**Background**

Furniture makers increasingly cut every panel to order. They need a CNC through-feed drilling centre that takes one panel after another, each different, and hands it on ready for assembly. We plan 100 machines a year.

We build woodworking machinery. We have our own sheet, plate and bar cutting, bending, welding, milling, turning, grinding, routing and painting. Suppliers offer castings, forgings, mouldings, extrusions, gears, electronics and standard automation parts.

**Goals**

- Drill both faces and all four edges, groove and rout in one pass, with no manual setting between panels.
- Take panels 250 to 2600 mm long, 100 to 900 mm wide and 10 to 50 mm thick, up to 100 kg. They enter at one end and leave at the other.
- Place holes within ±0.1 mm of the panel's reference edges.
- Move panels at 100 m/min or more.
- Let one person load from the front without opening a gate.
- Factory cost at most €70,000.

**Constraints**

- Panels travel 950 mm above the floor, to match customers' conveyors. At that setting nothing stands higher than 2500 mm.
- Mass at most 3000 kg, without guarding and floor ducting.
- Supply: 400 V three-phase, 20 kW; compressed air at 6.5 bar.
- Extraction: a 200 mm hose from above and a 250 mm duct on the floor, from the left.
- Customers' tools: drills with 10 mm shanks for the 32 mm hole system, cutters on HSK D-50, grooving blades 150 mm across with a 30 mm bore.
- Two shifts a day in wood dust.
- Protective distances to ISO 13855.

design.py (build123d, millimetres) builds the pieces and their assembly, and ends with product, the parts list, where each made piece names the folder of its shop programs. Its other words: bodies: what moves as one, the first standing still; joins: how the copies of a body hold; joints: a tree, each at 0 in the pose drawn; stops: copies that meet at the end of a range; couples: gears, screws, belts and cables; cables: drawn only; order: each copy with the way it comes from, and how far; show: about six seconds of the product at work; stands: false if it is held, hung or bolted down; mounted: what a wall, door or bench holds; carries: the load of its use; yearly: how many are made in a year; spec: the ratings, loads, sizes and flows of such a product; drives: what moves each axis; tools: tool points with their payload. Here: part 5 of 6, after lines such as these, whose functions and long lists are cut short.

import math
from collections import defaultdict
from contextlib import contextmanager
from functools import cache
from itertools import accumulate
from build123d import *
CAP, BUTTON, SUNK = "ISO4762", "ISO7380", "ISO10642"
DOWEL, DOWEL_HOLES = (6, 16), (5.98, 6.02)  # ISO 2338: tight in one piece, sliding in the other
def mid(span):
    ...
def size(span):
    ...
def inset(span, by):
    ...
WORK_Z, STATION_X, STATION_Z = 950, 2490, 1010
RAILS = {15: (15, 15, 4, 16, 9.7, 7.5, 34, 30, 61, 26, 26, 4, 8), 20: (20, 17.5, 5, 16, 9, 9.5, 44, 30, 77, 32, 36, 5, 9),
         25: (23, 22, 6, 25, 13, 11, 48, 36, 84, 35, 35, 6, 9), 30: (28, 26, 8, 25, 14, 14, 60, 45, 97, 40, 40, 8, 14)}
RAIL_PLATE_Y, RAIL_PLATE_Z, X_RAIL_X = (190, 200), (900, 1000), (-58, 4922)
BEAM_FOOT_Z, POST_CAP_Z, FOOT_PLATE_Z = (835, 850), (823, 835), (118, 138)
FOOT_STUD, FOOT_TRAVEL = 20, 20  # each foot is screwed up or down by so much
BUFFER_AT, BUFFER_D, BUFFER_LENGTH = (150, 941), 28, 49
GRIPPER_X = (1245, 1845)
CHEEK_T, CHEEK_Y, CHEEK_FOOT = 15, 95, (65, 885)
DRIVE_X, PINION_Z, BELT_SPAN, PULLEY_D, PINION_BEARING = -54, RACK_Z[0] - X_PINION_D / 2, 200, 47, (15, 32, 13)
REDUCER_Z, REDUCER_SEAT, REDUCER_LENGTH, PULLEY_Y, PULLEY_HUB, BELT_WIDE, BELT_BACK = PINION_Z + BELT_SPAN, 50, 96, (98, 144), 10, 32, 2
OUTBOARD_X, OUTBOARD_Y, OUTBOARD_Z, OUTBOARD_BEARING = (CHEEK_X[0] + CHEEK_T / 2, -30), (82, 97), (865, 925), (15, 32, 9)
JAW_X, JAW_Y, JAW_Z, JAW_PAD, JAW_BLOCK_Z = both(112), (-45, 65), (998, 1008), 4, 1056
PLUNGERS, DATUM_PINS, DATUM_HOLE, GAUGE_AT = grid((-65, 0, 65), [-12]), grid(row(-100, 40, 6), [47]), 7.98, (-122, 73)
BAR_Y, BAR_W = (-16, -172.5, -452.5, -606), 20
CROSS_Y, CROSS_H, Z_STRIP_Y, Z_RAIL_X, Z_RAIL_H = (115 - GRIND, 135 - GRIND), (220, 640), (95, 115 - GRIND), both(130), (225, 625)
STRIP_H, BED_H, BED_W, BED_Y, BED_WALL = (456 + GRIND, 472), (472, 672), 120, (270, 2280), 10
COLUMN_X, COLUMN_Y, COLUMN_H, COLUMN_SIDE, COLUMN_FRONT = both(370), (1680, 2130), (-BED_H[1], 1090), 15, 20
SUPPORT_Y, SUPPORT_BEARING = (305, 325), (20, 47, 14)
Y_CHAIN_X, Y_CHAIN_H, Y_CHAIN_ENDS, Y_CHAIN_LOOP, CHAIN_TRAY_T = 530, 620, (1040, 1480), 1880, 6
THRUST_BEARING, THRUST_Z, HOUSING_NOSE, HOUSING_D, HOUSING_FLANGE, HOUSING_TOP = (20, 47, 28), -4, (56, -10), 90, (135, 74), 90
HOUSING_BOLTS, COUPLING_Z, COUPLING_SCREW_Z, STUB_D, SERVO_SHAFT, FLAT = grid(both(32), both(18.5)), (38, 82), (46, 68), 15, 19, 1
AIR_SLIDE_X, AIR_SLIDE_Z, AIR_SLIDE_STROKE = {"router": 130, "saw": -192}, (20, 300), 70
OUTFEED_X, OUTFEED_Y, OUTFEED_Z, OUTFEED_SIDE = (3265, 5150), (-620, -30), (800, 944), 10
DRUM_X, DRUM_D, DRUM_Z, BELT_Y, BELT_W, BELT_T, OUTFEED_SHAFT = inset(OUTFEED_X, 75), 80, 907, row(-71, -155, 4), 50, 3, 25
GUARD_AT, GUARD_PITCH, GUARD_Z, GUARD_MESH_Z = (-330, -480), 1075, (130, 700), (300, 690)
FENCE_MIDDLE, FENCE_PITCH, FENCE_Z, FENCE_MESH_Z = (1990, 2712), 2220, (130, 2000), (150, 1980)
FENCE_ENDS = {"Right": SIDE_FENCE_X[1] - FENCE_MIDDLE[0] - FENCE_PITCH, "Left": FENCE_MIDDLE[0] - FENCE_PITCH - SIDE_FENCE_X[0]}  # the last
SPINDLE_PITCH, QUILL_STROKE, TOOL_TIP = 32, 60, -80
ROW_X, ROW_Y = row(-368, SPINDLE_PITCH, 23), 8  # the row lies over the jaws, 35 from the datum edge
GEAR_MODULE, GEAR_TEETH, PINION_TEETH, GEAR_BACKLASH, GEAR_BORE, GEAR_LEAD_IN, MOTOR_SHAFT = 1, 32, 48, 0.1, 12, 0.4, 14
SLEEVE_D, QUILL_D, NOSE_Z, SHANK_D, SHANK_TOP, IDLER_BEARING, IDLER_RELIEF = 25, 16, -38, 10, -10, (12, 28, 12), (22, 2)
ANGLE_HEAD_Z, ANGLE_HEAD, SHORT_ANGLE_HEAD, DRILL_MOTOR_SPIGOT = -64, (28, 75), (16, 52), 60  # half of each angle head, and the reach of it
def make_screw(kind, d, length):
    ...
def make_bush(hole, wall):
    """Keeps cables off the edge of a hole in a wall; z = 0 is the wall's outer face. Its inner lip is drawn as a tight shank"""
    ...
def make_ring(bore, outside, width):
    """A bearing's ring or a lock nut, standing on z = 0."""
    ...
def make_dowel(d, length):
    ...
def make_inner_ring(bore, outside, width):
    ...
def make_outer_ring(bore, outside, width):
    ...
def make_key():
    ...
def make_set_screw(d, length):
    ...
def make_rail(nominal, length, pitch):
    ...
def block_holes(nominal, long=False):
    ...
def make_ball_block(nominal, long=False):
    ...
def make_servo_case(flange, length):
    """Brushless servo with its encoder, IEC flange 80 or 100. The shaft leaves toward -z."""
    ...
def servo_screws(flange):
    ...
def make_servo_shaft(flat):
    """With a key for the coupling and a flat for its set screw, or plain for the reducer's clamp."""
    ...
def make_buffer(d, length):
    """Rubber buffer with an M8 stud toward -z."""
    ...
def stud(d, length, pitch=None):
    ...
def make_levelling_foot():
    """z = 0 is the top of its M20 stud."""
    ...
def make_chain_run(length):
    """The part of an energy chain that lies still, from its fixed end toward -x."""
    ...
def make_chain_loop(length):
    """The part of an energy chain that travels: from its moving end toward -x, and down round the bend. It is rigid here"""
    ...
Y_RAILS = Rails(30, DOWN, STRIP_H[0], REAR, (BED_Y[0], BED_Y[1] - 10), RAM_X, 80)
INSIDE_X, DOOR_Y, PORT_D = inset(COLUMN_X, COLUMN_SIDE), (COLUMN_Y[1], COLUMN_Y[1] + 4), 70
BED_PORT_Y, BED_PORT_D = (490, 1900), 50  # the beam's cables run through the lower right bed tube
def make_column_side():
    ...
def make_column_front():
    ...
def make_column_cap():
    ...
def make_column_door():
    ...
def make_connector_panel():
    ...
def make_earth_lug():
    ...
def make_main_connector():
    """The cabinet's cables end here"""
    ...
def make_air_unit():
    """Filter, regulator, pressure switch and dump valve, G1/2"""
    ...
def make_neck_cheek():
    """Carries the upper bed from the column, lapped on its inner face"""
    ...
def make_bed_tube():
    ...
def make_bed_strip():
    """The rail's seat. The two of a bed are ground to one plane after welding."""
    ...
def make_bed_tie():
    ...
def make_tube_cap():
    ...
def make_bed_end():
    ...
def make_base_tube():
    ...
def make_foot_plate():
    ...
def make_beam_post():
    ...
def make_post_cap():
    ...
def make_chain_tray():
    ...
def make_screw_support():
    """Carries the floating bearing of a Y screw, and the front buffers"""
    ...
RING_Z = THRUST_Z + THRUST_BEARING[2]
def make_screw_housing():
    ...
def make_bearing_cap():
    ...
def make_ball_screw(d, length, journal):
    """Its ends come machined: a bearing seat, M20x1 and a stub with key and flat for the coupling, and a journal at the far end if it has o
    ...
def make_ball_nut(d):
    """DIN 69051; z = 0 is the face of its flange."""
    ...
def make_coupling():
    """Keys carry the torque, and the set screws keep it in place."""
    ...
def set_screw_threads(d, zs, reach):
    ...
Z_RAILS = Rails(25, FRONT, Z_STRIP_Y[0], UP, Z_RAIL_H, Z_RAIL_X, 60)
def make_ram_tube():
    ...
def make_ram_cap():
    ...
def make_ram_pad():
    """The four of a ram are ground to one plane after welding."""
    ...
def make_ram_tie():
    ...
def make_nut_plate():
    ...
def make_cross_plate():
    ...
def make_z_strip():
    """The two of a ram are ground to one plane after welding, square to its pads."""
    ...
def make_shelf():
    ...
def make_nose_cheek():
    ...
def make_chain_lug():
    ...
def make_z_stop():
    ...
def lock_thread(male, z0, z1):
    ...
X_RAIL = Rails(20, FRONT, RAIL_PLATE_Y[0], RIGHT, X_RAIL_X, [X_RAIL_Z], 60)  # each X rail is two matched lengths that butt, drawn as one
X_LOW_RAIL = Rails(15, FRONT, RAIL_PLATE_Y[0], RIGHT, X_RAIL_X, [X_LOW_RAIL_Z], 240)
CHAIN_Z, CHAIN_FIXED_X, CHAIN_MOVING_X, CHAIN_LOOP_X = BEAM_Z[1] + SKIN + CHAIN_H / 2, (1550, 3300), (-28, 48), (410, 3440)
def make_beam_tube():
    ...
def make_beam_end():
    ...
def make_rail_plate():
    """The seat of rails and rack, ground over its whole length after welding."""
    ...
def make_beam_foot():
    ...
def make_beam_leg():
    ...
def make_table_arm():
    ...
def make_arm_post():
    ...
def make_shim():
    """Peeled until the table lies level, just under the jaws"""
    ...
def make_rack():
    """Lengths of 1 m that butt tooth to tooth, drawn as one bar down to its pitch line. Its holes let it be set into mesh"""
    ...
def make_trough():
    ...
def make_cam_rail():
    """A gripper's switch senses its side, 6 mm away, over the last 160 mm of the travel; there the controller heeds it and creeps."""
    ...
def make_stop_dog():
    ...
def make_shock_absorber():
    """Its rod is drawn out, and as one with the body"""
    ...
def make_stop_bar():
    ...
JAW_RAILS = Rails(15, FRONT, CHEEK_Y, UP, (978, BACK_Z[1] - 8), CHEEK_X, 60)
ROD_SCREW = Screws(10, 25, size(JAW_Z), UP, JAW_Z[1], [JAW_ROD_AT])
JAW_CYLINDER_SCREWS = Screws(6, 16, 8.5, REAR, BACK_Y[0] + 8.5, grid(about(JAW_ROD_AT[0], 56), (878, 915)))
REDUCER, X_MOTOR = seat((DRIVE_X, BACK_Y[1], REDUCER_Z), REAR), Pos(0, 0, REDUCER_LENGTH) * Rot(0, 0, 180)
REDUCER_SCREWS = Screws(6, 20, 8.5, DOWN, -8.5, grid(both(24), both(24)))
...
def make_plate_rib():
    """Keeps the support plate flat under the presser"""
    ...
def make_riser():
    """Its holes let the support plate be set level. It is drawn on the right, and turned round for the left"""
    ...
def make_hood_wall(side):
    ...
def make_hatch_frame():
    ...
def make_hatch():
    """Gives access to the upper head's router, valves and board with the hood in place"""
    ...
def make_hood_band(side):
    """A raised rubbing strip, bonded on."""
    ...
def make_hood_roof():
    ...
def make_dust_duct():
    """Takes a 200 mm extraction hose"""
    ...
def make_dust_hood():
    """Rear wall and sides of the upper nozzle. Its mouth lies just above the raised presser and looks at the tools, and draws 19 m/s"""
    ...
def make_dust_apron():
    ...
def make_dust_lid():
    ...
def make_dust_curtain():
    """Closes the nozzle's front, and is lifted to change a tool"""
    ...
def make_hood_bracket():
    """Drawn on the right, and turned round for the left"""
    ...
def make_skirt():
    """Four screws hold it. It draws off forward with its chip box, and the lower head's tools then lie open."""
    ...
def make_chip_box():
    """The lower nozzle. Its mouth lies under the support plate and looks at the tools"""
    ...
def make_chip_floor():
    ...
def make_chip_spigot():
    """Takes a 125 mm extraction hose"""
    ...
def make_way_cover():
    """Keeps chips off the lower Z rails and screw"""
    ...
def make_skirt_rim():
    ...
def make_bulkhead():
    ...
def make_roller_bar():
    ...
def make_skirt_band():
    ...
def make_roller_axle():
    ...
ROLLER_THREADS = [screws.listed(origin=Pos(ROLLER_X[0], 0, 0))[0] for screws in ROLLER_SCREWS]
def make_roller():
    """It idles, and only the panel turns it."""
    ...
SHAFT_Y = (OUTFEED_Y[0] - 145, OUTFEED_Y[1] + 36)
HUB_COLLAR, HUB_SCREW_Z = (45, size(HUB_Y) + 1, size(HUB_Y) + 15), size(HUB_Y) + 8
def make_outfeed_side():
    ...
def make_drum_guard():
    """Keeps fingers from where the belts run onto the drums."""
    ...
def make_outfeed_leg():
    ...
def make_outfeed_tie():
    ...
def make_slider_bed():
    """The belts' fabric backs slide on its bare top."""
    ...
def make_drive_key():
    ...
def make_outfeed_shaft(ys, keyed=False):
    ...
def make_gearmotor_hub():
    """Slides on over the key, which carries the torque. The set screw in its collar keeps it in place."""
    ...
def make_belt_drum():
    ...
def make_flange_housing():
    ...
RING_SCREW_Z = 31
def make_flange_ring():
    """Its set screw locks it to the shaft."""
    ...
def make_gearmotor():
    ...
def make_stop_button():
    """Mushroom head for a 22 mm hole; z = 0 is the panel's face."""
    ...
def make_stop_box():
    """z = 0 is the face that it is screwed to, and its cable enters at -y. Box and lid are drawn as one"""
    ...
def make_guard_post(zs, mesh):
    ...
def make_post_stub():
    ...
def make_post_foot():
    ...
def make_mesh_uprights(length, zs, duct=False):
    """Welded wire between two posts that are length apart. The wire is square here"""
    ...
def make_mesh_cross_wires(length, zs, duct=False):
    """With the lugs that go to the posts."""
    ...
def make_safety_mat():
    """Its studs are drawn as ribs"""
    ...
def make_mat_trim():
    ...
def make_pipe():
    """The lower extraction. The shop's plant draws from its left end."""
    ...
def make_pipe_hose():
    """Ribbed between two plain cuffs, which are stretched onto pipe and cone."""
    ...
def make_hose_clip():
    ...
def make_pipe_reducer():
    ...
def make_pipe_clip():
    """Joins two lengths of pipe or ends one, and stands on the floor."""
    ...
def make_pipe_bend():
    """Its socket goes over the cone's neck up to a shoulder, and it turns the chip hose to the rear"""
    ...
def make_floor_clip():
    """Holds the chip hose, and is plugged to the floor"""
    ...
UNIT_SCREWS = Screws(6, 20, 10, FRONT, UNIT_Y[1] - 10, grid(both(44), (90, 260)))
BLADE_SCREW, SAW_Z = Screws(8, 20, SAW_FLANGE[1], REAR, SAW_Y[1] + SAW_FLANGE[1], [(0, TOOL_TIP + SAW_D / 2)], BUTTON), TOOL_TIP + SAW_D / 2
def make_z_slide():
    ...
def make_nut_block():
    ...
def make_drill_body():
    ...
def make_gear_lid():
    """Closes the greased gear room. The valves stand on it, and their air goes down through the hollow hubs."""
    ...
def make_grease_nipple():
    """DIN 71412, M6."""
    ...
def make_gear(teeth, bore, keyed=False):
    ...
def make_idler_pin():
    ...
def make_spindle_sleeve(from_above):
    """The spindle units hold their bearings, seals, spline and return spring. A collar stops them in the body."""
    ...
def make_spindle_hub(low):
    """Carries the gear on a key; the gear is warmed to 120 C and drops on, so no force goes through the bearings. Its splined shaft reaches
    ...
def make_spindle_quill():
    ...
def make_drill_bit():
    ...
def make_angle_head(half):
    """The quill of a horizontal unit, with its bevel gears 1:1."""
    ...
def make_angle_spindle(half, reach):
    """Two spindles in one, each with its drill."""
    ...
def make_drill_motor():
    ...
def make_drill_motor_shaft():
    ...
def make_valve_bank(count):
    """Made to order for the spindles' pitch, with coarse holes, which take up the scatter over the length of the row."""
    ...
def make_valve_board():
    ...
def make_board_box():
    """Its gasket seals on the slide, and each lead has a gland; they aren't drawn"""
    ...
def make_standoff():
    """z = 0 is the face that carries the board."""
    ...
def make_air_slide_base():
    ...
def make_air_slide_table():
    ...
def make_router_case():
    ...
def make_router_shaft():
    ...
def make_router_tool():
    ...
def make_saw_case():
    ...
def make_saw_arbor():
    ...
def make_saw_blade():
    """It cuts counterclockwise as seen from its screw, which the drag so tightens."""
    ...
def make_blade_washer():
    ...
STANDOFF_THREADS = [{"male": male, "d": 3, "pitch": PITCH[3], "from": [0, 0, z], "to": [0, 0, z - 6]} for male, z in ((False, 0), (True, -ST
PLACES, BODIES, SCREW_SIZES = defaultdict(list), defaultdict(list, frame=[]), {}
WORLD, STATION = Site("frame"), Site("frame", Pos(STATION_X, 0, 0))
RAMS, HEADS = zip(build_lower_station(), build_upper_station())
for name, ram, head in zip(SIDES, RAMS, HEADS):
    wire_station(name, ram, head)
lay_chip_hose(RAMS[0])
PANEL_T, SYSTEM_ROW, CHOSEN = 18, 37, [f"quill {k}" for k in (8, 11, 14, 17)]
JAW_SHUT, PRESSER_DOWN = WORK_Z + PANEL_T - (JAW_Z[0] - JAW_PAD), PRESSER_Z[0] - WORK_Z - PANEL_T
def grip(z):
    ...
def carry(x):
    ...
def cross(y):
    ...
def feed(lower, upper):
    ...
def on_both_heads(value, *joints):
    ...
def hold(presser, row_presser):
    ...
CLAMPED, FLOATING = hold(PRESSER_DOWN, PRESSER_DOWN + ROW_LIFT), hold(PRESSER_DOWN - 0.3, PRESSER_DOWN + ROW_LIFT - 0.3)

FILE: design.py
SHOW = [{"move": move, "seconds": seconds} for seconds, move in (
    (0.3, grip(JAW_SHUT) | {"blower": 360}),
    (0.8, carry(STATION_X - mid(GRIPPER_X)) | cross(ROW_Y + SYSTEM_ROW - DATUM_PINS[0][1] + 4)),
    (0.3, on_both_heads(QUILL_STROKE, *CHOSEN) | hold(PRESSER_DOWN, 0)),
    (0.4, feed(18, 30) | on_both_heads(120, "drill motor")),  # holes 8 deep from both faces, 37 from the datum edge, between the grippers
    (0.3, feed(0, 0) | hold(PRESSER_DOWN - 0.3, 0)),
    (0.7, cross(600)),
    (0.5, feed(18, 30) | on_both_heads(240, "drill motor") | CLAMPED),  # and a row further out
    (0.3, feed(0, 0) | on_both_heads(0, *CHOSEN) | FLOATING),
    (0.4, feed(6, 18) | on_both_heads(AIR_SLIDE_STROKE, "router slide") | on_both_heads(360, "router")),
    (0.4, cross(450) | on_both_heads(1080, "router")),  # a slot 6 deep across each face
    (0.4, on_both_heads(0, "router slide") | on_both_heads(AIR_SLIDE_STROKE, "saw slide") | on_both_heads(360, "saw")),
    (0.4, carry(1200) | on_both_heads(1080, "saw") | {"outfeed drive shaft": 340}),  # and a groove along it
    (0.4, feed(0, 0) | on_both_heads(0, "saw slide") | grip(0) | hold(0, 0)),
    (0.8, carry(0) | cross(0) | {"outfeed drive shaft": 1080}))]

if __name__ == "__main__":
    assembly = Compound(children=[
        *[place * make_column_front() for place in PLACES["Column front"]],  # Column front
        *[place * make_column_side() for place in PLACES["Column side"]],  # Column side
        *[place * make_column_cap() for place in PLACES["Column cap"]],  # Column cap
        *[place * make_column_door() for place in PLACES["Column door"]],  # Column door
        *[place * make_connector_panel() for place in PLACES["Connector panel"]],  # Connector panel
        *[place * make_neck_cheek() for place in PLACES["Neck cheek"]],  # Neck cheek
        *[place * make_bed_tube() for place in PLACES["Bed tube"]],  # Bed tube
        *[place * make_bed_strip() for place in PLACES["Bed strip"]],  # Bed strip
        *[place * make_bed_tie() for place in PLACES["Bed tie"]],  # Bed tie
        *[place * make_bed_end() for place in PLACES["Bed end"]],  # Bed end
        *[place * make_tube_cap() for place in PLACES["Tube cap"]],  # Tube cap
        *[place * make_base_tube() for place in PLACES["Base tube"]],  # Base tube
        *[place * make_foot_plate() for place in PLACES["Foot plate"]],  # Foot plate
        *[place * make_beam_post() for place in PLACES["Beam post"]],  # Beam post
        *[place * make_post_cap() for place in PLACES["Post cap"]],  # Post cap
        *[place * make_chain_tray() for place in PLACES["Chain tray"]],  # Chain tray
        *[place * make_screw_support() for place in PLACES["Screw support"]],  # Screw support
        *[place * make_screw_housing() for place in PLACES["Screw housing"]],  # Screw housing
        *[place * make_bearing_cap() for place in PLACES["Bearing cap"]],  # Bearing cap
        *[place * make_ram_tube() for place in PLACES["Ram tube"]],  # Ram tube
        *[place * make_ram_cap() for place in PLACES["Ram cap"]],  # Ram cap
        *[place * make_ram_pad() for place in PLACES["Ram pad"]],  # Ram pad
        *[place * make_ram_tie() for place in PLACES["Ram tie"]],  # Ram tie
        *[place * make_nut_plate() for place in PLACES["Nut plate"]],  # Nut plate
        *[place * make_cross_plate() for place in PLACES["Cross plate"]],  # Cross plate
        *[place * make_z_strip() for place in PLACES["Z strip"]],  # Z strip
        *[place * make_shelf() for place in PLACES["Shelf"]],  # Shelf
        *[place * make_nose_cheek() for place in PLACES["Nose cheek"]],  # Nose cheek
        *[place * make_chain_lug() for place in PLACES["Chain lug"]],  # Chain lug
        *[place * make_beam_tube() for place in PLACES["Beam tube"]],  # Beam tube
        *[place * make_beam_end() for place in PLACES["Beam end"]],  # Beam end
        *[place * make_rail_plate() for place in PLACES["Rail plate"]],  # Rail plate
        *[place * make_beam_foot() for place in PLACES["Beam foot"]],  # Beam foot
        *[place * make_beam_leg() for place in PLACES["Beam leg"]],  # Beam leg
        *[place * make_table_arm() for place in PLACES["Table arm"]],  # Table arm
        *[place * make_arm_post() for place in PLACES["Arm post"]],  # Arm post
        *[place * make_trough() for place in PLACES["Chain trough"]],  # Chain trough
        *[place * make_cam_rail() for place in PLACES["Cam rail"]],  # Cam rail
        *[place * make_stop_bar() for place in PLACES["Stop bar"]],  # Stop bar
        *[place * make_stop_dog() for place in PLACES["Stop dog"]],  # Stop dog
        *[place * make_stop_finger() for place in PLACES["Stop finger"]],  # Stop finger
        *[place * make_gripper_back() for place in PLACES["Gripper back"]],  # Gripper back
        *[place * make_gripper_cheek() for place in PLACES["Gripper cheek"]],  # Gripper cheek
        *[place * make_gripper_top() for place in PLACES["Gripper top"]],  # Gripper top
        *[place * make_outboard_block() for place in PLACES["Outboard block"]],  # Outboard block
        *[place * make_carriage_cover(-1) for place in PLACES["Left carriage cover"]],  # Left carriage cover
        *[place * make_carriage_cover(1) for place in PLACES["Right carriage cover"]],  # Right carriage cover
        *[place * make_cylinder_guard() for place in PLACES["Cylinder guard"]],  # Cylinder guard
        *[place * make_jaw_angle() for place in PLACES["Jaw angle"]],  # Jaw angle
        *[place * make_upper_jaw() for place in PLACES["Upper jaw"]],  # Upper jaw
        *[place * make_jaw_pad() for place in PLACES["Jaw pad"]],  # Jaw pad
        *[place * make_jaw_liner() for place in PLACES["Jaw liner"]],  # Jaw liner
        *[place * make_lower_jaw() for place in PLACES["Lower jaw"]],  # Lower jaw
        *[place * make_table_top() for place in PLACES["Table top"]],  # Table top
        *[place * make_tray_rim() for place in PLACES["Tray rim"]],  # Tray rim
        *[place * make_tray_end() for place in PLACES["Tray end"]],  # Tray end
        *[place * make_tray_floor() for place in PLACES["Tray floor"]],  # Tray floor
        *[place * make_tray_rib() for place in PLACES["Tray rib"]],  # Tray rib
        *[place * make_spine() for place in PLACES["Spine"]],  # Spine
        *[place * make_table_bar(FRONT_BAR_X, BAR_Y[3]) for place in PLACES["Front bar"]],  # Front bar
        *[place * make_rear_bar() for place in PLACES["Rear bar"]],  # Rear bar

        *[place * make_table_bar(MIDDLE_BAR_X, BAR_Y[1]) for place in PLACES["Middle bar"]],  # Middle bar
        *[place * make_table_bar(END_BAR_X, BAR_Y[1]) for place in PLACES["End bar"]],  # End bar
        *[place * make_table_ramp() for place in PLACES["Table ramp"]],  # Table ramp
        *[place * make_table_lug() for place in PLACES["Table lug"]],  # Table lug
        *[place * make_presser() for place in PLACES["Presser"]],  # Presser
        *[place * make_row_presser() for place in PLACES["Row presser"]],  # Row presser
        *[place * make_presser_lip() for place in PLACES["Presser lip"]],  # Presser lip
        *[place * make_support_plate() for place in PLACES["Support plate"]],  # Support plate
        *[place * make_plate_rib() for place in PLACES["Plate rib"]],  # Plate rib
        *[place * make_riser() for place in PLACES["Riser"]],  # Riser
        *[place * make_hood_wall(-1) for place in PLACES["Left hood wall"]],  # Left hood wall
        *[place * make_hood_wall(1) for place in PLACES["Right hood wall"]],  # Right hood wall
        *[place * make_hood_band(-1) for place in PLACES["Left hood band"]],  # Left hood band
        *[place * make_hood_band(1) for place in PLACES["Right hood band"]],  # Right hood band
        *[place * make_hood_roof() for place in PLACES["Hood roof"]],  # Hood roof
        *[place * make_hatch_frame() for place in PLACES["Hatch frame"]],  # Hatch frame
        *[place * make_hatch() for place in PLACES["Hatch"]],  # Hatch
        *[place * make_dust_duct() for place in PLACES["Dust duct"]],  # Dust duct
        *[place * make_dust_lid() for place in PLACES["Dust lid"]],  # Dust lid
        *[place * make_dust_hood() for place in PLACES["Dust hood"]],  # Dust hood
        *[place * make_dust_apron() for place in PLACES["Dust apron"]],  # Dust apron
        *[place * make_dust_curtain() for place in PLACES["Dust curtain"]],  # Dust curtain
        *[place * make_hood_bracket() for place in PLACES["Hood bracket"]],  # Hood bracket
        *[place * make_skirt() for place in PLACES["Lower cover"]],  # Lower cover
        *[place * make_chip_box() for place in PLACES["Chip box"]],  # Chip box
        *[place * make_chip_floor() for place in PLACES["Chip floor"]],  # Chip floor
        *[place * make_chip_spigot() for place in PLACES["Chip spigot"]],  # Chip spigot
        *[place * make_way_cover() for place in PLACES["Way cover"]],  # Way cover
        *[place * make_skirt_rim() for place in PLACES["Cover rim"]],  # Cover rim
        *[place * make_bulkhead() for place in PLACES["Bulkhead"]],  # Bulkhead
        *[place * make_roller_bar() for place in PLACES["Roller bar"]],  # Roller bar
        *[place * make_skirt_band() for place in PLACES["Lower band"]],  # Lower band
        *[place * make_z_slide() for place in PLACES["Z slide"]],  # Z slide
        *[place * make_nut_block() for place in PLACES["Nut block"]],  # Nut block
        *[place * make_drill_body() for place in PLACES["Drill body"]],  # Drill body
        *[place * make_gear_lid() for place in PLACES["Gear lid"]],  # Gear lid
        *[place * make_gear(GEAR_TEETH, GEAR_BORE, keyed=True) for place in PLACES["Spindle gear"]],  # Spindle gear
        *[place * make_gear(PINION_TEETH, MOTOR_SHAFT) for place in PLACES["Motor pinion"]],  # Motor pinion
        *[place * make_idler_pin() for place in PLACES["Idler pin"]],  # Idler pin
        *[place * make_valve_board() for place in PLACES["Valve board"]],  # Valve board
        *[place * make_outfeed_side() for place in PLACES["Outfeed side"]],  # Outfeed side
        *[place * make_outfeed_leg() for place in PLACES["Outfeed leg"]],  # Outfeed leg
        *[place * make_outfeed_tie() for place in PLACES["Outfeed tie"]],  # Outfeed tie
        *[place * make_slider_bed() for place in PLACES["Slider bed"]],  # Slider bed
        *[place * make_drum_guard() for place in PLACES["Drum guard"]],  # Drum guard
        *[place * make_outfeed_shaft(inset(OUTFEED_Y, -36)) for place in PLACES["Idle shaft"]],  # Idle shaft
        *[place * make_outfeed_shaft(SHAFT_Y, keyed=True) for place in PLACES["Drive shaft"]],  # Drive shaft
        *[place * make_belt_drum() for place in PLACES["Belt drum"]],  # Belt drum
        *[place * make_guard_post(GUARD_Z, GUARD_MESH_Z) for place in PLACES["Guard post"]],  # Guard post
        *[place * make_guard_post(FENCE_Z, FENCE_MESH_Z) for place in PLACES["Fence post"]],  # Fence post
        *[place * make_post_stub() for place in PLACES["Post stub"]],  # Post stub
        *[place * make_post_foot() for place in PLACES["Post foot"]],  # Post foot
        *[place * make_mat_trim() for place in PLACES["Mat trim"]],  # Mat trim
        *[place * make_levelling_foot() for place in PLACES["Levelling foot"]],  # Levelling foot
        *[place * make_shim() for place in PLACES["Shim"]],  # Shim
        *[place * make_rail(20, size(X_RAIL_X), X_RAIL.pitch) for place in PLACES["X rail"]],  # X rail
        *[place * make_rail(15, size(X_RAIL_X), X_LOW_RAIL.pitch) for place in PLACES["X lower rail"]],  # X lower rail
        *[place * make_rail(15, size(JAW_RAILS.span), JAW_RAILS.pitch) for place in PLACES["Jaw rail"]],  # Jaw rail
        *[place * make_rail(30, size(Y_RAILS.span), Y_RAILS.pitch) for place in PLACES["Y rail"]],  # Y rail
        *[place * make_rail(25, size(Z_RAIL_H), Z_RAILS.pitch) for place in PLACES["Z rail"]],  # Z rail
        *[place * make_ball_block(15) for place in PLACES["Small ball block"]],  # Small ball block
        *[place * make_ball_block(15, long=True) for place in PLACES["Jaw ball block"]],  # Jaw ball block
        *[place * make_ball_block(20) for place in PLACES["X ball block"]],  # X ball block
        *[place * make_ball_block(25) for place in PLACES["Z ball block"]],  # Z ball block
        *[place * make_ball_block(30) for place in PLACES["Y ball block"]],  # Y ball block
        *[place * make_rack() for place in PLACES["Rack"]],  # Rack
        *[place * make_pinion() for place in PLACES["Pinion"]],  # Pinion
        *[place * make_inner_ring(*PINION_BEARING) for place in PLACES["Pinion bearing inner ring"]],  # Pinion bearing inner ring
        *[place * make_outer_ring(*PINION_BEARING) for place in PLACES["Pinion bearing outer ring"]],  # Pinion bearing outer ring
        *[place * make_inner_ring(*OUTBOARD_BEARING) for place in PLACES["Outboard bearing inner ring"]],  # Outboard bearing inner ring
        *[place * make_outer_ring(*OUTBOARD_BEARING) for place in PLACES["Outboard bearing outer ring"]],  # Outboard bearing outer ring
        *[place * make_key() for place in PLACES["Key"]],  # Key
        *[place * make_pulley() for place in PLACES["Belt pulley"]],  # Belt pulley
        *[place * make_tension_axle() for place in PLACES["Tension axle"]],  # Tension axle
        *[place * make_tension_roller() for place in PLACES["Tension roller"]],  # Tension roller
        *[place * make_belt(BELT_SPAN, PULLEY_D, BELT_BACK, BELT_WIDE) for place in PLACES["Toothed belt"]],  # Toothed belt
        *[place * make_reducer_case() for place in PLACES["Reducer case"]],  # Reducer case
        *[place * make_reducer_output() for place in PLACES["Reducer output"]],  # Reducer output
        *[place * make_reducer_input() for place in PLACES["Reducer input"]],  # Reducer input
        *[place * make_servo_case(80, 135) for place in PLACES["X motor case"]],  # X motor case
        *[place * make_servo_shaft(0) for place in PLACES["X motor shaft"]],  # X motor shaft
        *[place * make_servo_case(100, 190) for place in PLACES["Y motor case"]],  # Y motor case
        *[place * make_servo_shaft(FLAT) for place in PLACES["Y motor shaft"]],  # Y motor shaft
        *[place * make_servo_case(100, 190) for place in PLACES["Z motor case"]],  # Z motor case
        *[place * make_servo_shaft(FLAT) for place in PLACES["Z motor shaft"]],  # Z motor shaft
        *[place * make_ball_screw(32, COLUMN_Y[0] + COLUMN_FRONT - SUPPORT_Y[1], 14) for place in PLACES["Y ball screw"]],  # Y ball screw
        *[place * make_ball_nut(32) for place in PLACES["Y ball nut"]],  # Y ball nut
        *[place * make_ball_screw(25, 310, 0) for place in PLACES["Z ball screw"]],  # Z ball screw
        *[place * make_ball_nut(25) for place in PLACES["Z ball nut"]],  # Z ball nut
        *[place * make_inner_ring(*THRUST_BEARING) for place in PLACES["Thrust bearing inner ring"]],  # Thrust bearing inner ring
        *[place * make_outer_ring(*THRUST_BEARING) for place in PLACES["Thrust bearing outer ring"]],  # Thrust bearing outer ring
        *[place * make_inner_ring(*SUPPORT_BEARING) for place in PLACES["Support bearing inner ring"]],  # Support bearing inner ring
        *[place * make_outer_ring(*SUPPORT_BEARING) for place in PLACES["Support bearing outer ring"]],  # Support bearing outer ring
        *[place * make_ring(20, 32, 10) for place in PLACES["Lock nut"]],  # Lock nut
        *[place * make_coupling() for place in PLACES["Coupling"]],  # Coupling
        *[place * make_set_screw(6, 10) for place in PLACES["Set screw"]],  # Set screw
        *[place * make_earth_lug() for place in PLACES["Earth lug"]],  # Earth lug
        *[place * make_grease_nipple() for place in PLACES["Grease nipple"]],  # Grease nipple
        *[place * make_bush(PORT_D, COLUMN_SIDE) for place in PLACES["Port bush"]],  # Port bush
        *[place * make_bush(BED_PORT_D, BED_WALL) for place in PLACES["Bed bush"]],  # Bed bush
        *[place * make_bush(LEAD_PORT_D, OUTFEED_SIDE) for place in PLACES["Lead bush"]],  # Lead bush
        *[place * make_bush(HOSE_PORT_D, CHEEK_T) for place in PLACES["Hose bush"]],  # Hose bush
        *[place * make_buffer(BUFFER_D, BUFFER_LENGTH) for place in PLACES["End buffer"]],  # End buffer
        *[place * make_shock_absorber() for place in PLACES["Shock absorber"]],  # Shock absorber
        *[place * make_buffer(40, 40) for place in PLACES["Rear buffer"]],  # Rear buffer
        *[place * make_buffer(30, 30) for place in PLACES["Front buffer"]],  # Front buffer
        *[place * make_z_stop() for place in PLACES["Z buffer"]],  # Z buffer
        *[place * make_chain_run(CHAIN_FIXED_X[0] - CHAIN_LOOP_X[0]) for place in PLACES["X1 chain run"]],  # X1 chain run
        *[place * make_chain_loop(GRIPPER_X[0] + CHAIN_MOVING_X[0] - CHAIN_LOOP_X[0]) for place in PLACES["X1 chain loop"]],  # X1 chain loop
        *[place * make_chain_run(CHAIN_LOOP_X[1] - CHAIN_FIXED_X[1]) for place in PLACES["X2 chain run"]],  # X2 chain run
        *[place * make_chain_loop(CHAIN_LOOP_X[1] - GRIPPER_X[1] - CHAIN_MOVING_X[1]) for place in PLACES["X2 chain loop"]],  # X2 chain loop
        *[place * make_chain_run(Y_CHAIN_LOOP - Y_CHAIN_ENDS[0]) for place in PLACES["Y chain run"]],  # Y chain run
        *[place * make_chain_loop(Y_CHAIN_LOOP - Y_CHAIN_ENDS[1]) for place in PLACES["Y chain loop"]],  # Y chain loop
        *[place * make_jaw_cylinder() for place in PLACES["Jaw cylinder"]],  # Jaw cylinder
        *[place * make_jaw_rod() for place in PLACES["Jaw rod"]],  # Jaw rod
        *[place * make_datum_pin() for place in PLACES["Datum pin"]],  # Datum pin
        *[place * make_dowel(*DOWEL) for place in PLACES["Dowel pin"]],  # Dowel pin
        *[place * make_plunger() for place in PLACES["Spring plunger"]],  # Spring plunger
        *[place * make_sensor_box() for place in PLACES["Sensor box"]],  # Sensor box
        *[place * make_gauge() for place in PLACES["Thickness gauge"]],  # Thickness gauge
        *[place * make_gauge_rod() for place in PLACES["Gauge rod"]],  # Gauge rod
        *[place * make_limit_switch() for place in PLACES["Limit switch"]],  # Limit switch
        *[place * make_switch_cap() for place in PLACES["Switch cap"]],  # Switch cap
        *[place * make_edge_sensor() for place in PLACES["Edge sensor"]],  # Edge sensor
        *[place * make_air_valve() for place in PLACES["Air valve"]],  # Air valve
        *[place * make_blower() for place in PLACES["Blower"]],  # Blower
        *[place * make_blower_rotor() for place in PLACES["Blower rotor"]],  # Blower rotor
        *[place * make_main_connector() for place in PLACES["Main connector"]],  # Main connector
        *[place * make_air_unit() for place in PLACES["Air unit"]],  # Air unit
        *[place * make_spindle_sleeve(True) for place in PLACES["Spindle sleeve"]],  # Spindle sleeve
        *[place * make_spindle_hub(16) for place in PLACES["Spindle hub"]],  # Spindle hub
        *[place * make_spindle_quill() for place in PLACES["Spindle quill"]],  # Spindle quill
        *[place * make_spindle_sleeve(False) for place in PLACES["Angle sleeve"]],  # Angle sleeve
        *[place * make_spindle_hub(ANGLE_HEAD_Z + 8.5) for place in PLACES["Angle hub"]],  # Angle hub
        *[place * make_angle_head(ANGLE_HEAD[0]) for place in PLACES["Angle quill"]],  # Angle quill
        *[place * make_angle_spindle(*ANGLE_HEAD) for place in PLACES["Angle output"]],  # Angle output
        *[place * make_spindle_sleeve(False) for place in PLACES["Short angle sleeve"]],  # Short angle sleeve
        *[place * make_spindle_hub(ANGLE_HEAD_Z + 8.5) for place in PLACES["Short angle hub"]],  # Short angle hub
        *[place * make_angle_head(SHORT_ANGLE_HEAD[0]) for place in PLACES["Short angle quill"]],  # Short angle quill
        *[place * make_angle_spindle(*SHORT_ANGLE_HEAD) for place in PLACES["Short angle output"]],  # Short angle output
        *[place * make_drill_bit() for place in PLACES["Right-hand drill"]],  # Right-hand drill
        *[place * make_drill_bit() for place in PLACES["Left-hand drill"]],  # Left-hand drill
        *[place * make_inner_ring(*IDLER_BEARING) for place in PLACES["Idler bearing inner ring"]],  # Idler bearing inner ring
        *[place * make_outer_ring(*IDLER_BEARING) for place in PLACES["Idler bearing outer ring"]],  # Idler bearing outer ring
        *[place * make_drill_motor() for place in PLACES["Drill motor case"]],  # Drill motor case
        *[place * make_drill_motor_shaft() for place in PLACES["Drill motor shaft"]],  # Drill motor shaft
        *[place * make_valve_bank(23) for place in PLACES["Valve bank of 23"]],  # Valve bank of 23
        *[place * make_valve_bank(6) for place in PLACES["Valve bank of 6"]],  # Valve bank of 6
        *[place * make_valve_bank(4) for place in PLACES["Valve bank of 4"]],  # Valve bank of 4
        *[place * make_valve_bank(1) for place in PLACES["Valve bank of 1"]],  # Valve bank of 1
        *[place * make_standoff() for place in PLACES["Standoff"]],  # Standoff
        *[place * make_board_box() for place in PLACES["Board box"]],  # Board box
        *[place * make_air_slide_base() for place in PLACES["Air slide base"]],  # Air slide base
        *[place * make_air_slide_table() for place in PLACES["Air slide table"]],  # Air slide table
        *[place * make_router_case() for place in PLACES["Router case"]],  # Router case
        *[place * make_router_shaft() for place in PLACES["Router shaft"]],  # Router shaft
        *[place * make_router_tool() for place in PLACES["Router tool"]],  # Router tool
        *[place * make_saw_case() for place in PLACES["Saw case"]],  # Saw case
        *[place * make_saw_arbor() for place in PLACES["Saw arbor"]],  # Saw arbor
        *[place * make_saw_blade() for place in PLACES["Saw blade"]],  # Saw blade
        *[place * make_blade_washer() for place in PLACES["Blade washer"]],  # Blade washer
        *[place * make_presser_cylinder() for place in PLACES["Presser cylinder"]],  # Presser cylinder
        *[place * make_presser_rods() for place in PLACES["Presser rods"]],  # Presser rods
        *[place * make_roller_axle() for place in PLACES["Roller axle"]],  # Roller axle
        *[place * make_roller() for place in PLACES["Roller"]],  # Roller
        *[place * make_flange_housing() for place in PLACES["Flange bearing housing"]],  # Flange bearing housing
        *[place * make_flange_ring() for place in PLACES["Flange bearing ring"]],  # Flange bearing ring
        *[place * make_gearmotor() for place in PLACES["Gearmotor case"]],  # Gearmotor case
        *[place * make_gearmotor_hub() for place in PLACES["Gearmotor hub"]],  # Gearmotor hub
        *[place * make_drive_key() for place in PLACES["Drive key"]],  # Drive key
        *[place * make_belt(size(DRUM_X), DRUM_D, BELT_T, BELT_W) for place in PLACES["Outfeed belt"]],  # Outfeed belt
        *[place * make_stop_button() for place in PLACES["Stop button"]],  # Stop button
        *[place * make_stop_box() for place in PLACES["Stop box"]],  # Stop box
        *[place * make_mesh_uprights(GUARD_PITCH, GUARD_MESH_Z) for place in PLACES["Guard uprights"]],  # Guard uprights
        *[place * make_mesh_cross_wires(GUARD_PITCH, GUARD_MESH_Z) for place in PLACES["Guard cross wires"]],  # Guard cross wires
        *[place * make_mesh_uprights(FENCE_PITCH, FENCE_MESH_Z) for place in PLACES["Fence uprights"]],  # Fence uprights
        *[place * make_mesh_cross_wires(FENCE_PITCH, FENCE_MESH_Z) for place in PLACES["Fence cross wires"]],  # Fence cross wires
        *[place * make_mesh_uprights(FENCE_PITCH, FENCE_MESH_Z, True) for place in PLACES["Duct fence uprights"]],  # Duct fence uprights
        *[place * make_mesh_cross_wires(FENCE_PITCH, FENCE_MESH_Z, True) for place in PLACES["Duct fence cross wires"]],  # Duct fence cross wires
        *[place * make_mesh_uprights(FENCE_ENDS["Left"], FENCE_MESH_Z) for place in PLACES["Left fence uprights"]],  # Left fence uprights
        *[place * make_mesh_cross_wires(FENCE_ENDS["Left"], FENCE_MESH_Z) for place in PLACES["Left fence cross wires"]],  # Left fence cross wires
        *[place * make_mesh_uprights(FENCE_ENDS["Right"], FENCE_MESH_Z) for place in PLACES["Right fence uprights"]],  # Right fence uprights
        *[place * make_mesh_cross_wires(FENCE_ENDS["Right"], FENCE_MESH_Z) for place in PLACES["Right fence cross wires"]],  # Right fence cross wires
        *[place * make_safety_mat() for place in PLACES["Safety mat"]],  # Safety mat
        *[place * make_pipe() for place in PLACES["Extraction pipe"]],  # Extraction pipe
        *[place * make_pipe_hose() for place in PLACES["Pipe hose"]],  # Pipe hose
        *[place * make_pipe_reducer() for place in PLACES["Pipe reducer"]],  # Pipe reducer
        *[place * make_hose_clip() for place in PLACES["Hose clip"]],  # Hose clip
        *[place * make_pipe_clip() for place in PLACES["Pipe clip"]],  # Pipe clip
        *[place * make_pipe_bend() for place in PLACES["Pipe bend"]],  # Pipe bend
        *[place * make_floor_clip() for place in PLACES["Floor clip"]],  # Floor clip
        *[place * make_screw(BUTTON, 4, 8) for place in PLACES["Button screw M4x8"]],  # Button screw M4x8
        *[place * make_screw(BUTTON, 4, 10) for place in PLACES["Button screw M4x10"]],  # Button screw M4x10
        *[place * make_screw(BUTTON, 4, 20) for place in PLACES["Button screw M4x20"]],  # Button screw M4x20
        *[place * make_screw(BUTTON, 5, 8) for place in PLACES["Button screw M5x8"]],  # Button screw M5x8
        *[place * make_screw(BUTTON, 5, 10) for place in PLACES["Button screw M5x10"]],  # Button screw M5x10
        *[place * make_screw(BUTTON, 5, 12) for place in PLACES["Button screw M5x12"]],  # Button screw M5x12
        *[place * make_screw(BUTTON, 5, 16) for place in PLACES["Button screw M5x16"]],  # Button screw M5x16
        *[place * make_screw(BUTTON, 6, 10) for place in PLACES["Button screw M6x10"]],  # Button screw M6x10
        *[place * make_screw(BUTTON, 6, 16) for place in PLACES["Button screw M6x16"]],  # Button screw M6x16
        *[place * make_screw(BUTTON, 8, 20) for place in PLACES["Button screw M8x20"]],  # Button screw M8x20
        *[place * make_screw(CAP, 3, 6) for place in PLACES["Cap screw M3x6"]],  # Cap screw M3x6
        *[place * make_screw(CAP, 3, 16) for place in PLACES["Cap screw M3x16"]],  # Cap screw M3x16
        *[place * make_screw(CAP, 4, 10) for place in PLACES["Cap screw M4x10"]],  # Cap screw M4x10
        *[place * make_screw(CAP, 4, 12) for place in PLACES["Cap screw M4x12"]],  # Cap screw M4x12
        *[place * make_screw(CAP, 4, 16) for place in PLACES["Cap screw M4x16"]],  # Cap screw M4x16
        *[place * make_screw(CAP, 4, 25) for place in PLACES["Cap screw M4x25"]],  # Cap screw M4x25
        *[place * make_screw(CAP, 5, 16) for place in PLACES["Cap screw M5x16"]],  # Cap screw M5x16
        *[place * make_screw(CAP, 6, 16) for place in PLACES["Cap screw M6x16"]],  # Cap screw M6x16
        *[place * make_screw(CAP, 6, 20) for place in PLACES["Cap screw M6x20"]],  # Cap screw M6x20
        *[place * make_screw(CAP, 6, 25) for place in PLACES["Cap screw M6x25"]],  # Cap screw M6x25
        *[place * make_screw(CAP, 6, 30) for place in PLACES["Cap screw M6x30"]],  # Cap screw M6x30
        *[place * make_screw(CAP, 6, 35) for place in PLACES["Cap screw M6x35"]],  # Cap screw M6x35
        *[place * make_screw(CAP, 6, 50) for place in PLACES["Cap screw M6x50"]],  # Cap screw M6x50
        *[place * make_screw(CAP, 8, 16) for place in PLACES["Cap screw M8x16"]],  # Cap screw M8x16
        *[place * make_screw(CAP, 8, 20) for place in PLACES["Cap screw M8x20"]],  # Cap screw M8x20
        *[place * make_screw(CAP, 8, 25) for place in PLACES["Cap screw M8x25"]],  # Cap screw M8x25
        *[place * make_screw(CAP, 8, 30) for place in PLACES["Cap screw M8x30"]],  # Cap screw M8x30
        *[place * make_screw(CAP, 8, 45) for place in PLACES["Cap screw M8x45"]],  # Cap screw M8x45
        *[place * make_screw(CAP, 10, 25) for place in PLACES["Cap screw M10x25"]],  # Cap screw M10x25
        *[place * make_screw(SUNK, 6, 16) for place in PLACES["Countersunk screw M6x16"]],  # Countersunk screw M6x16
        *[place * make_screw(SUNK, 6, 25) for place in PLACES["Countersunk screw M6x25"]],  # Countersunk screw M6x25
        *[place * make_screw(SUNK, 8, 25) for place in PLACES["Countersunk screw M8x25"]],  # Countersunk screw M8x25
        *[place * make_screw(SUNK, 8, 30) for place in PLACES["Countersunk screw M8x30"]],  # Countersunk screw M8x30
    ])

GREY, WHITE, GREEN, BLACK = "#6f7274 paint", "#e9e8e2 paint", "#4fc52f paint", "#17181a paint"
SATIN = "#1d1e20 paint"
STEEL, STRONG_STEEL, SHEET, ALUMINIUM = "mild steel S235", "structural steel S355", "steel DC01", "aluminium 6061-T6"


def made(material, finish, folder=None):
    return {"material": material, "finish": finish, "folder": folder}


def bought(name, grams=None, finish="steel", material="steel", threads=None):
    words = {"bought": name, "grams": grams, "finish": finish, "material": material, "threads": threads}
    return {word: value for word, value in words.items() if value}


PIECES = {
    "Column front": made(STEEL, GREY),
    "Column side": made(STEEL, GREY),
    "Column cap": made(STEEL, GREY),
    "Column door": made(STEEL, GREY),
    "Connector panel": made(STEEL, GREY),
    "Neck cheek": made(STEEL, GREY),
    "Bed tube": made(STEEL, GREY),
    "Bed strip": made(STEEL, GREY),
    "Bed tie": made(STEEL, GREY),
    "Bed end": made(STEEL, GREY),
    "Tube cap": made(STEEL, GREY),
    "Base tube": made(STEEL, GREY),
    "Foot plate": made(STEEL, GREY),
    "Beam post": made(STEEL, GREY),
    "Post cap": made(STEEL, GREY),
    "Chain tray": made(STEEL, GREY),
    "Screw support": made(ALUMINIUM, "aluminium"),
    "Screw housing": made(ALUMINIUM, "aluminium"),
    "Bearing cap": made(STEEL, "zinc steel"),
    "Ram tube": made(STEEL, GREY),
    "Ram cap": made(STEEL, GREY),
    "Ram pad": made(STEEL, GREY),
    "Ram tie": made(STEEL, GREY),
    "Nut plate": made(STEEL, GREY),
    "Cross plate": made(STEEL, GREY),
    "Z strip": made(STEEL, GREY),
    "Shelf": made(STEEL, GREY),
    "Nose cheek": made(STEEL, GREY),
    "Chain lug": made(STEEL, GREY),
    "Beam tube": made(STEEL, WHITE),
    "Beam end": made(STEEL, WHITE),
    "Rail plate": made(STEEL, WHITE),
    "Beam foot": made(STEEL, WHITE),
    "Beam leg": made(STEEL, WHITE),
    "Table arm": made(STEEL, WHITE),
    "Arm post": made(STEEL, WHITE),
    "Chain trough": made(SHEET, GREEN),
    "Cam rail": made(STEEL, "zinc steel"),
    "Stop bar": made(STEEL, "zinc steel"),
    "Stop dog": made(STEEL, "zinc steel"),
    "Stop finger": made(STEEL, "zinc steel"),
    "Gripper back": made(ALUMINIUM, "aluminium"),
    "Gripper cheek": made(ALUMINIUM, "aluminium"),
    "Gripper top": made(ALUMINIUM, "aluminium"),
    "Outboard block": made(ALUMINIUM, "aluminium"),
    "Left carriage cover": made(SHEET, WHITE),
    "Right carriage cover": made(SHEET, WHITE),
    "Cylinder guard": made(SHEET, GREEN),
    "Jaw angle": made(ALUMINIUM, "#ece8e0 paint"),
    "Upper jaw": made(STRONG_STEEL, "#e6ddd2 paint"),
    "Jaw pad": made("rubber NBR", "#8a6f5c rubber"),
    "Jaw liner": made("rubber NBR", "#8a6f5c rubber"),
    "Lower jaw": made(ALUMINIUM, "aluminium"),
    "Table top": made("phenolic laminate", "#141615 plastic"),
    "Tray rim": made(STEEL, WHITE),
    "Tray end": made(STEEL, WHITE),
    "Tray floor": made(STEEL, WHITE),
    "Tray rib": made(STEEL, WHITE),
    "Spine": made(STEEL, WHITE),
    "Front bar": made(STEEL, WHITE),
    "Rear bar": made(STEEL, WHITE),
    "Middle bar": made(STEEL, WHITE),
    "End bar": made(STEEL, WHITE),
    "Table ramp": made("acetal (POM)", "#141615 plastic"),
    "Table lug": made(STEEL, WHITE),
    "Presser": made(ALUMINIUM, SATIN),
    "Row presser": made(ALUMINIUM, SATIN),
    "Presser lip": made(ALUMINIUM, "aluminium"),
    "Support plate": made(STEEL, SATIN),
    "Plate rib": made(STEEL, "zinc steel"),
    "Riser": made(ALUMINIUM, "aluminium"),
    "Left hood wall": made(SHEET, WHITE),
    "Right hood wall": made(SHEET, WHITE),
    "Left hood band": made(SHEET, GREEN),
    "Right hood band": made(SHEET, GREEN),
    "Hood roof": made(SHEET, WHITE),
    "Hatch frame": made(STEEL, WHITE),
    "Hatch": made(SHEET, WHITE),
    "Dust duct": made(STEEL, WHITE),
    "Dust lid": made(SHEET, WHITE),
    "Dust hood": made(SHEET, WHITE),
    "Dust apron": made(SHEET, WHITE),
    "Dust curtain": made("rubber NBR", "black rubber"),
    "Hood bracket": made(STEEL, WHITE),
    "Lower cover": made(SHEET, WHITE),
    "Chip box": made(SHEET, WHITE),
    "Chip floor": made(SHEET, WHITE),
    "Chip spigot": made(STEEL, WHITE),
    "Way cover": made(SHEET, GREY),
    "Cover rim": made(STEEL, WHITE),
    "Bulkhead": made(STEEL, WHITE),
    "Roller bar": made(STEEL, WHITE),
    "Lower band": made(SHEET, GREEN),
    "Z slide": made(ALUMINIUM, "aluminium"),
    "Nut block": made(ALUMINIUM, "aluminium"),
    "Drill body": made(ALUMINIUM, "aluminium"),
    "Gear lid": made(ALUMINIUM, "aluminium"),
    "Spindle gear": made("case-hardening steel 16MnCr5", "steel"),
    "Motor pinion": made("case-hardening steel 16MnCr5", "steel"),
    "Idler pin": made("alloy steel 42CrMo4", "steel"),
    "Valve board": made("FR4", "green plastic"),
    "Outfeed side": made(STEEL, WHITE),
    "Outfeed leg": made(STEEL, WHITE),
    "Outfeed tie": made(STEEL, WHITE),
    "Slider bed": made(STEEL, WHITE),
    "Drum guard": made(SHEET, WHITE),
    "Idle shaft": made("steel C45", "steel"),
    "Drive shaft": made("steel C45", "steel"),
    "Belt drum": made(ALUMINIUM, "aluminium"),
    "Guard post": made(STEEL, BLACK),
    "Fence post": made(STEEL, BLACK),
    "Post stub": made(STRONG_STEEL, "zinc steel"),
    "Post foot": made(STRONG_STEEL, "zinc steel"),
    "Mat trim": made("aluminium 6063-T6", "aluminium"),
    "Levelling foot": bought("levelling foot M20 x 130 with lock nut and a hole in its pad", 1150, "zinc steel", threads=stud(FOOT_STUD, FOOT_TRAVEL + size(FOOT_PLATE_Z))),
    "Shim": bought("laminated shim 80 x 40 x 3, peels by 0.05", 70, material="stainless steel 304"),
    "X rail": bought("profile rail size 20, 4980 long", 11000),
    "X lower rail": bought("profile rail size 15, 4980 long, holes at 240", 7200),
    "Jaw rail": bought("profile rail size 15, 180 long", 260),
    "Y rail": bought("profile rail size 30, 2000 long", 8900),
    "Z rail": bought("profile rail size 25, 400 long", 1280),
    "Small ball block": bought("ball block size 15 with wipers", 180, threads=block_holes(15).listed(RAILS[15][12])),
    "Jaw ball block": bought("long ball block size 15 with wipers, static pitching moment 296 Nm", 230, threads=block_holes(15, long=True).listed(RAILS[15][12])),
    "X ball block": bought("ball block size 20 with wipers", 300, threads=block_holes(20).listed(RAILS[20][12])),
    "Z ball block": bought("ball block size 25 with wipers", 500, threads=block_holes(25).listed(RAILS[25][12])),
    "Y ball block": bought("ball block size 30 with wipers", 880, threads=block_holes(30).listed(RAILS[30][12])),
    "Rack": bought("rack and pinion set, module 2, 24 teeth, hardened", 13500),
    "Pinion": bought("rack and pinion set, module 2, 24 teeth, hardened", 340),
    "Pinion bearing inner ring": bought("double-row ball bearing 3002-2RS, 15 x 32 x 13", 15),
    "Pinion bearing outer ring": bought("double-row ball bearing 3002-2RS, 15 x 32 x 13", 30),
    "Outboard bearing inner ring": bought("ball bearing 6002-2RS, 15 x 32 x 9", 10),
    "Outboard bearing outer ring": bought("ball bearing 6002-2RS, 15 x 32 x 9", 20),
    "Key": bought("parallel key DIN 6885 A 5 x 5 x 28", 5),
    "Belt pulley": bought("timing pulley AT5, 30 teeth, bore 15 with keyway", 170, "aluminium", "aluminium", set_screw_threads(6, [PULLEY_SCREW_Z], (7.5, 17))),
    "Tension axle": bought("eccentric belt tension roller 30 x 37, needle bearing", 100),
    "Tension roller": bought("eccentric belt tension roller 30 x 37, needle bearing", 95),
    "Toothed belt": bought("timing belt AT5 x 32, 550 long", 60, "black rubber", "rubber"),
    "Reducer case": bought("planetary reducer 4:1, size 70, long keyed shaft", 1650, SATIN, threads=REDUCER_SCREWS.listed() + servo_screws(80).listed(origin=X_MOTOR.inverse())),
    "Reducer output": bought("planetary reducer 4:1, size 70, long keyed shaft", 200),
    "Reducer input": bought("planetary reducer 4:1, size 70, long keyed shaft", 150),
    "X motor case": bought("servo motor 400 V 0.75 kW 2.4 Nm 3000 rpm with safety-rated absolute encoder", 2600, BLACK),
    "X motor shaft": bought("servo motor 400 V 0.75 kW 2.4 Nm 3000 rpm with safety-rated absolute encoder", 290),
    "Y motor case": bought("servo motor 400 V 1.5 kW 4.8 Nm 3000 rpm with safety-rated absolute encoder and 24 V spring brake", 6000, BLACK),
    "Y motor shaft": bought("servo motor 400 V 1.5 kW 4.8 Nm 3000 rpm with safety-rated absolute encoder and 24 V spring brake", 290),
    "Z motor case": bought("servo motor 400 V 1.5 kW 4.8 Nm 3000 rpm with safety-rated absolute encoder and 24 V spring brake", 6000, BLACK),
    "Z motor shaft": bought("servo motor 400 V 1.5 kW 4.8 Nm 3000 rpm with safety-rated absolute encoder and 24 V spring brake", 290),
    "Y ball screw": bought("ball screw 32 x 20 with nut", 8200, threads=lock_thread(True, RING_Z, 36)),
    "Y ball nut": bought("ball screw 32 x 20 with nut", 900),
    "Z ball screw": bought("ball screw 25 x 10 with nut", 1200, threads=lock_thread(True, RING_Z, 36)),
    "Z ball nut": bought("ball screw 25 x 10 with nut", 400),
    "Thrust bearing inner ring": bought("angular-contact ball bearing pair 7204, 20 x 47 x 28", 70),
    "Thrust bearing outer ring": bought("angular-contact ball bearing pair 7204, 20 x 47 x 28", 150),
    "Support bearing inner ring": bought("ball bearing 6204-2RS, 20 x 47 x 14", 35),
    "Support bearing outer ring": bought("ball bearing 6204-2RS, 20 x 47 x 14", 75),
    "Lock nut": bought("precision lock nut M20 x 1, 32 x 10, with locking pins", 35, "blackened steel", threads=lock_thread(False, 0, 10)),
    "Coupling": bought("bellows coupling 15 to 19 with keyways, 30 Nm", 160, "aluminium", "aluminium", set_screw_threads(6, COUPLING_SCREW_Z, (9.5, 22))),
    "Set screw": {"bought": "ISO4026 M6x10"},
    "Earth lug": bought("crimp ring terminal M8, 10 mm2, for the earth wire", 8, "zinc steel", "copper"),
    "Grease nipple": bought("grease nipple DIN 71412 A, M6", 3, "zinc steel", threads=stud(6, 6)),
    "Port bush": bought("rubber grommet for a 70 mm hole", 20, "black rubber", "rubber"),
    "Bed bush": bought("rubber grommet for a 50 mm hole", 12, "black rubber", "rubber"),
    "Lead bush": bought("rubber grommet for a 22 mm hole", 4, "black rubber", "rubber"),
    "Hose bush": bought("rubber grommet for a 16 mm hole", 3, "black rubber", "rubber"),
    "End buffer": bought("polyurethane buffer 28 x 49, M8", 40, "#d8323c rubber", "rubber", stud(8, 9)),
    "Shock absorber": bought("hydraulic emergency shock absorber 16 x 40, 110 J, M8 stud", 140, "blackened steel", threads=stud(8, 12)),
    "Rear buffer": bought("rubber buffer 40 x 40, M8", 70, "black rubber", "rubber", stud(8, 9)),
    "Front buffer": bought("rubber buffer 30 x 30, M8", 35, "black rubber", "rubber", stud(8, 9)),
    "Z buffer": bought("polyurethane block buffer 40 x 24 x 20", 22, "black rubber", "TPU"),
    "X1 chain run": bought("energy chain 32 x 60, R88, fixed end, 1160 long", 900, "#2c2c2c plastic", "PA6-GF30"),
    "X1 chain loop": bought("energy chain 32 x 60, R88, moving end, 1110 long", 900, "#2c2c2c plastic", "PA6-GF30"),

    "X2 chain run": bought("energy chain 32 x 60, R88, fixed end, 160 long", 130, "#2c2c2c plastic", "PA6-GF30"),
    "X2 chain loop": bought("energy chain 32 x 60, R88, moving end, 1850 long", 1500, "#2c2c2c plastic", "PA6-GF30"),
    "Y chain run": bought("energy chain 32 x 60, R88, fixed end, 860 long", 700, "#2c2c2c plastic", "PA6-GF30"),
    "Y chain loop": bought("energy chain 32 x 60, R88, moving end, 700 long", 560, "#2c2c2c plastic", "PA6-GF30"),
    "Jaw cylinder": bought("compact air cylinder, bore 63, stroke 60, with 24 V two-pressure solenoid valve, check valve and hand release", 1050, "aluminium", "aluminium", JAW_CYLINDER_SCREWS.listed()),
    "Jaw rod": bought("compact air cylinder, bore 63, stroke 60, with 24 V two-pressure solenoid valve, check valve and hand release", 300, threads=ROD_SCREW.listed()),
    "Datum pin": {"bought": "ISO2338 8x16"},
    "Dowel pin": {"bought": "ISO2338 6x16"},
    "Spring plunger": bought("spring plunger M12 with head", 25, "#4a4440 paint", threads=stud(12, size(JAW_Z))),
    "Sensor box": bought("sensor box with four M12 sockets, 24 V", 140, "black plastic", "PBT-GF30", SENSOR_BOX_SCREWS.listed()),
    "Thickness gauge": bought("linear gauge 0.01 mm, stroke 60, 24 V", 220, "#dfe2e4 paint", "aluminium"),
    "Gauge rod": bought("linear gauge 0.01 mm, stroke 60, 24 V", 15, threads=stud(5, 8)),
    "Limit switch": bought("inductive limit switch 24 V, sensing sideways to 15 mm", 150, "black plastic", "PBT-GF30", SWITCH_SCREWS.listed()),
    "Switch cap": bought("inductive limit switch 24 V, sensing sideways to 15 mm", 5, "#6ea6d8 plastic", "PBT-GF30"),
    "Edge sensor": bought("laser sensor 24 V with background suppression, spot 0.1, 50 microseconds", 25, "#35507a plastic", "PBT-GF30"),
    "Air valve": bought("air table ball valve 12, barbed", 3, "#c9c9c4 plastic", "acetal (POM)"),
    "Blower": bought("side channel blower with motor 400 V 1.1 kW, filter and relief valve 15 mbar", 15000, "aluminium", "aluminium"),
    "Blower rotor": bought("side channel blower with motor 400 V 1.1 kW, filter and relief valve 15 mbar", 1000),
    "Main connector": bought("heavy-duty modular connector, size 24B, 400 V 40 A", 450, "#8d9194 paint", "aluminium"),
    "Air unit": bought("air filter regulator G1/2 with pressure switch and dump valve", 1300, "#3a5f9c plastic", "aluminium"),
    "Spindle sleeve": bought("drill spindle unit with air cylinder and rotary seal, stroke 60", 150),
    "Spindle hub": bought("drill spindle unit with air cylinder and rotary seal, stroke 60", 70),
    "Spindle quill": bought("drill spindle unit with air cylinder and rotary seal, stroke 60", 150),
    "Angle sleeve": bought("double-ended angle drilling gearbox 1:1 with air cylinder and rotary seal, stroke 60", 160),
    "Angle hub": bought("double-ended angle drilling gearbox 1:1 with air cylinder and rotary seal, stroke 60", 70),
    "Angle quill": bought("double-ended angle drilling gearbox 1:1 with air cylinder and rotary seal, stroke 60", 520, "aluminium"),
    "Angle output": bought("double-ended angle drilling gearbox 1:1 with air cylinder and rotary seal, stroke 60", 150),
    "Short angle sleeve": bought("short double-ended angle drilling gearbox 1:1 with air cylinder and rotary seal, stroke 60", 160),
    "Short angle hub": bought("short double-ended angle drilling gearbox 1:1 with air cylinder and rotary seal, stroke 60", 70),
    "Short angle quill": bought("short double-ended angle drilling gearbox 1:1 with air cylinder and rotary seal, stroke 60", 380, "aluminium"),
    "Short angle output": bought("short double-ended angle drilling gearbox 1:1 with air cylinder and rotary seal, stroke 60", 100),
    "Right-hand drill": bought("dowel drill 8 x 70, shank 10, right-hand", 25, BLACK),
    "Left-hand drill": bought("dowel drill 8 x 70, shank 10, left-hand", 25, "#e2621f paint"),
    "Idler bearing inner ring": bought("double-row ball bearing 3001-2RS, 12 x 28 x 12", 10),
    "Idler bearing outer ring": bought("double-row ball bearing 3001-2RS, 12 x 28 x 12", 20),
    "Drill motor case": bought("induction motor 400 V 2.2 kW 2850 rpm", 13600, BLACK),
    "Drill motor shaft": bought("induction motor 400 V 2.2 kW 2850 rpm", 380),
    "Valve bank of 23": bought("manifold with 23 solenoid valves 3/2 and O-rings, 24 V 0.35 W", 2100, "#30343a plastic", "aluminium"),
    "Valve bank of 6": bought("manifold with 6 solenoid valves 3/2 and O-rings, 24 V 0.35 W", 550, "#30343a plastic", "aluminium"),
    "Valve bank of 4": bought("manifold with 4 solenoid valves 3/2 and O-rings, 24 V 0.35 W", 370, "#30343a plastic", "aluminium"),
    "Valve bank of 1": bought("solenoid valve 3/2 on a base with O-ring, 24 V 0.35 W", 90, "#30343a plastic", "aluminium"),
    "Standoff": bought("hexagon standoff M3 x 10", 2, "brass", "brass", STANDOFF_THREADS),
    "Board box": bought("die-cast enclosure IP65, 200 x 110 x 42, with gasket and nine cable glands", 290, "#8d9194 paint", "aluminium"),
    "Air slide base": bought("guided air cylinder slide, bore 40, stroke 70, with 24 V solenoid valve, check valve and end switch", 2400, "aluminium", "aluminium"),
    "Air slide table": bought("guided air cylinder slide, bore 40, stroke 70, with 24 V solenoid valve, check valve and end switch", 1200, "aluminium", "aluminium", UNIT_SCREWS.listed()),
    "Router case": bought("electrospindle motor 400 V 3.5 kW 18000 rpm, HSK D-50", 9500, "aluminium", "aluminium"),
    "Router shaft": bought("electrospindle motor 400 V 3.5 kW 18000 rpm, HSK D-50", 3200),
    "Router tool": bought("collet chuck HSK D-50 with a 12 mm cutter", 650, "blackened steel"),
    "Saw case": bought("saw motor 400 V 1.7 kW 6000 rpm with angle head", 9000, "aluminium", "aluminium"),
    "Saw arbor": bought("saw motor 400 V 1.7 kW 6000 rpm with angle head", 500, threads=BLADE_SCREW.listed()),
    "Saw blade": bought("carbide grooving blade 150 x 3.2 x 30", 380),
    "Blade washer": bought("saw blade flange 44", 55),
    "Presser cylinder": bought("guided electric cylinder 48 V 130 W, 520 N, stroke 100, with ball screw, encoder, brake and bus drive", 3300, "#9a9890 paint", "aluminium"),
    "Presser rods": bought("guided electric cylinder 48 V 130 W, 520 N, stroke 100, with ball screw, encoder, brake and bus drive", 1600, threads=PRESSER_RODS_THREADS),
    "Roller axle": bought("conveyor roller 60 x 270, ball bearings", 340, threads=ROLLER_THREADS),
    "Roller": bought("conveyor roller 60 x 270, ball bearings", 600, "black rubber"),
    "Flange bearing housing": bought("two-bolt flange bearing unit, bore 25, M10 at 99", 480, "#35507a paint", "cast iron"),
    "Flange bearing ring": bought("two-bolt flange bearing unit, bore 25, M10 at 99", 120, threads=set_screw_threads(6, [RING_SCREW_Z], (OUTFEED_SHAFT / 2, 17))),
    "Gearmotor case": bought("servo bevel gear motor 400 V 1.5 kW, 7:1, 428 rpm, with encoder, hollow shaft 25", 11000, "#35507a paint", "aluminium"),
    "Gearmotor hub": bought("servo bevel gear motor 400 V 1.5 kW, 7:1, 428 rpm, with encoder, hollow shaft 25", 580, threads=set_screw_threads(6, [HUB_SCREW_Z], (OUTFEED_SHAFT / 2, HUB_COLLAR[0] / 2))),
    "Drive key": bought("parallel key DIN 6885 A 8 x 7 x 63", 27),
    "Outfeed belt": bought("elastic polyurethane conveyor belt with a low-friction fabric back, 50 x 3, 3600 long", 670, "#2f6b45 rubber", "rubber"),
    "Stop button": bought("emergency stop button 22 mm, two contacts, with clip", 60, "#d01e1e plastic", "PA6"),
    "Stop box": bought("push-button enclosure IP65 for a 22 mm hole, with cable glands", 90, "#e8c81e plastic", "PC"),
    "Guard uprights": bought("welded mesh guard panel 1030 x 390", 800, BLACK),
    "Guard cross wires": bought("welded mesh guard panel 1030 x 390", 800, BLACK),
    "Fence uprights": bought("welded mesh guard panel 2175 x 1830", 6500, BLACK),
    "Fence cross wires": bought("welded mesh guard panel 2175 x 1830", 6500, BLACK),
    "Duct fence uprights": bought("welded mesh guard panel 2175 x 1830 with a notch 280 x 135 in its lower edge", 6450, BLACK),
    "Duct fence cross wires": bought("welded mesh guard panel 2175 x 1830 with a notch 280 x 135 in its lower edge", 6450, BLACK),
    "Left fence uprights": bought("welded mesh guard panel 625 x 1830", 1900, BLACK),
    "Left fence cross wires": bought("welded mesh guard panel 625 x 1830", 1900, BLACK),
    "Right fence uprights": bought("welded mesh guard panel 2285 x 1830", 6800, BLACK),
    "Right fence cross wires": bought("welded mesh guard panel 2285 x 1830", 6800, BLACK),
    "Safety mat": bought("pressure-sensitive safety mat 1781 x 753, 24 V", 22300, "#6c686b rubber", "rubber"),
    "Extraction pipe": bought("galvanised extraction pipe 250, 860 long", 5200, "zinc steel"),
    "Pipe hose": bought("ribbed extraction hose 250, 300 long", 750, "#6b5a4a rubber", "rubber"),
    "Hose clip": bought("worm drive hose clip 240-260, 12 wide", 75, "zinc steel"),
    "Pipe reducer": bought("galvanised extraction cone 250 to 125", 900, "zinc steel"),
    "Pipe clip": bought("pipe clip 250 with foot", 1200, "zinc steel"),
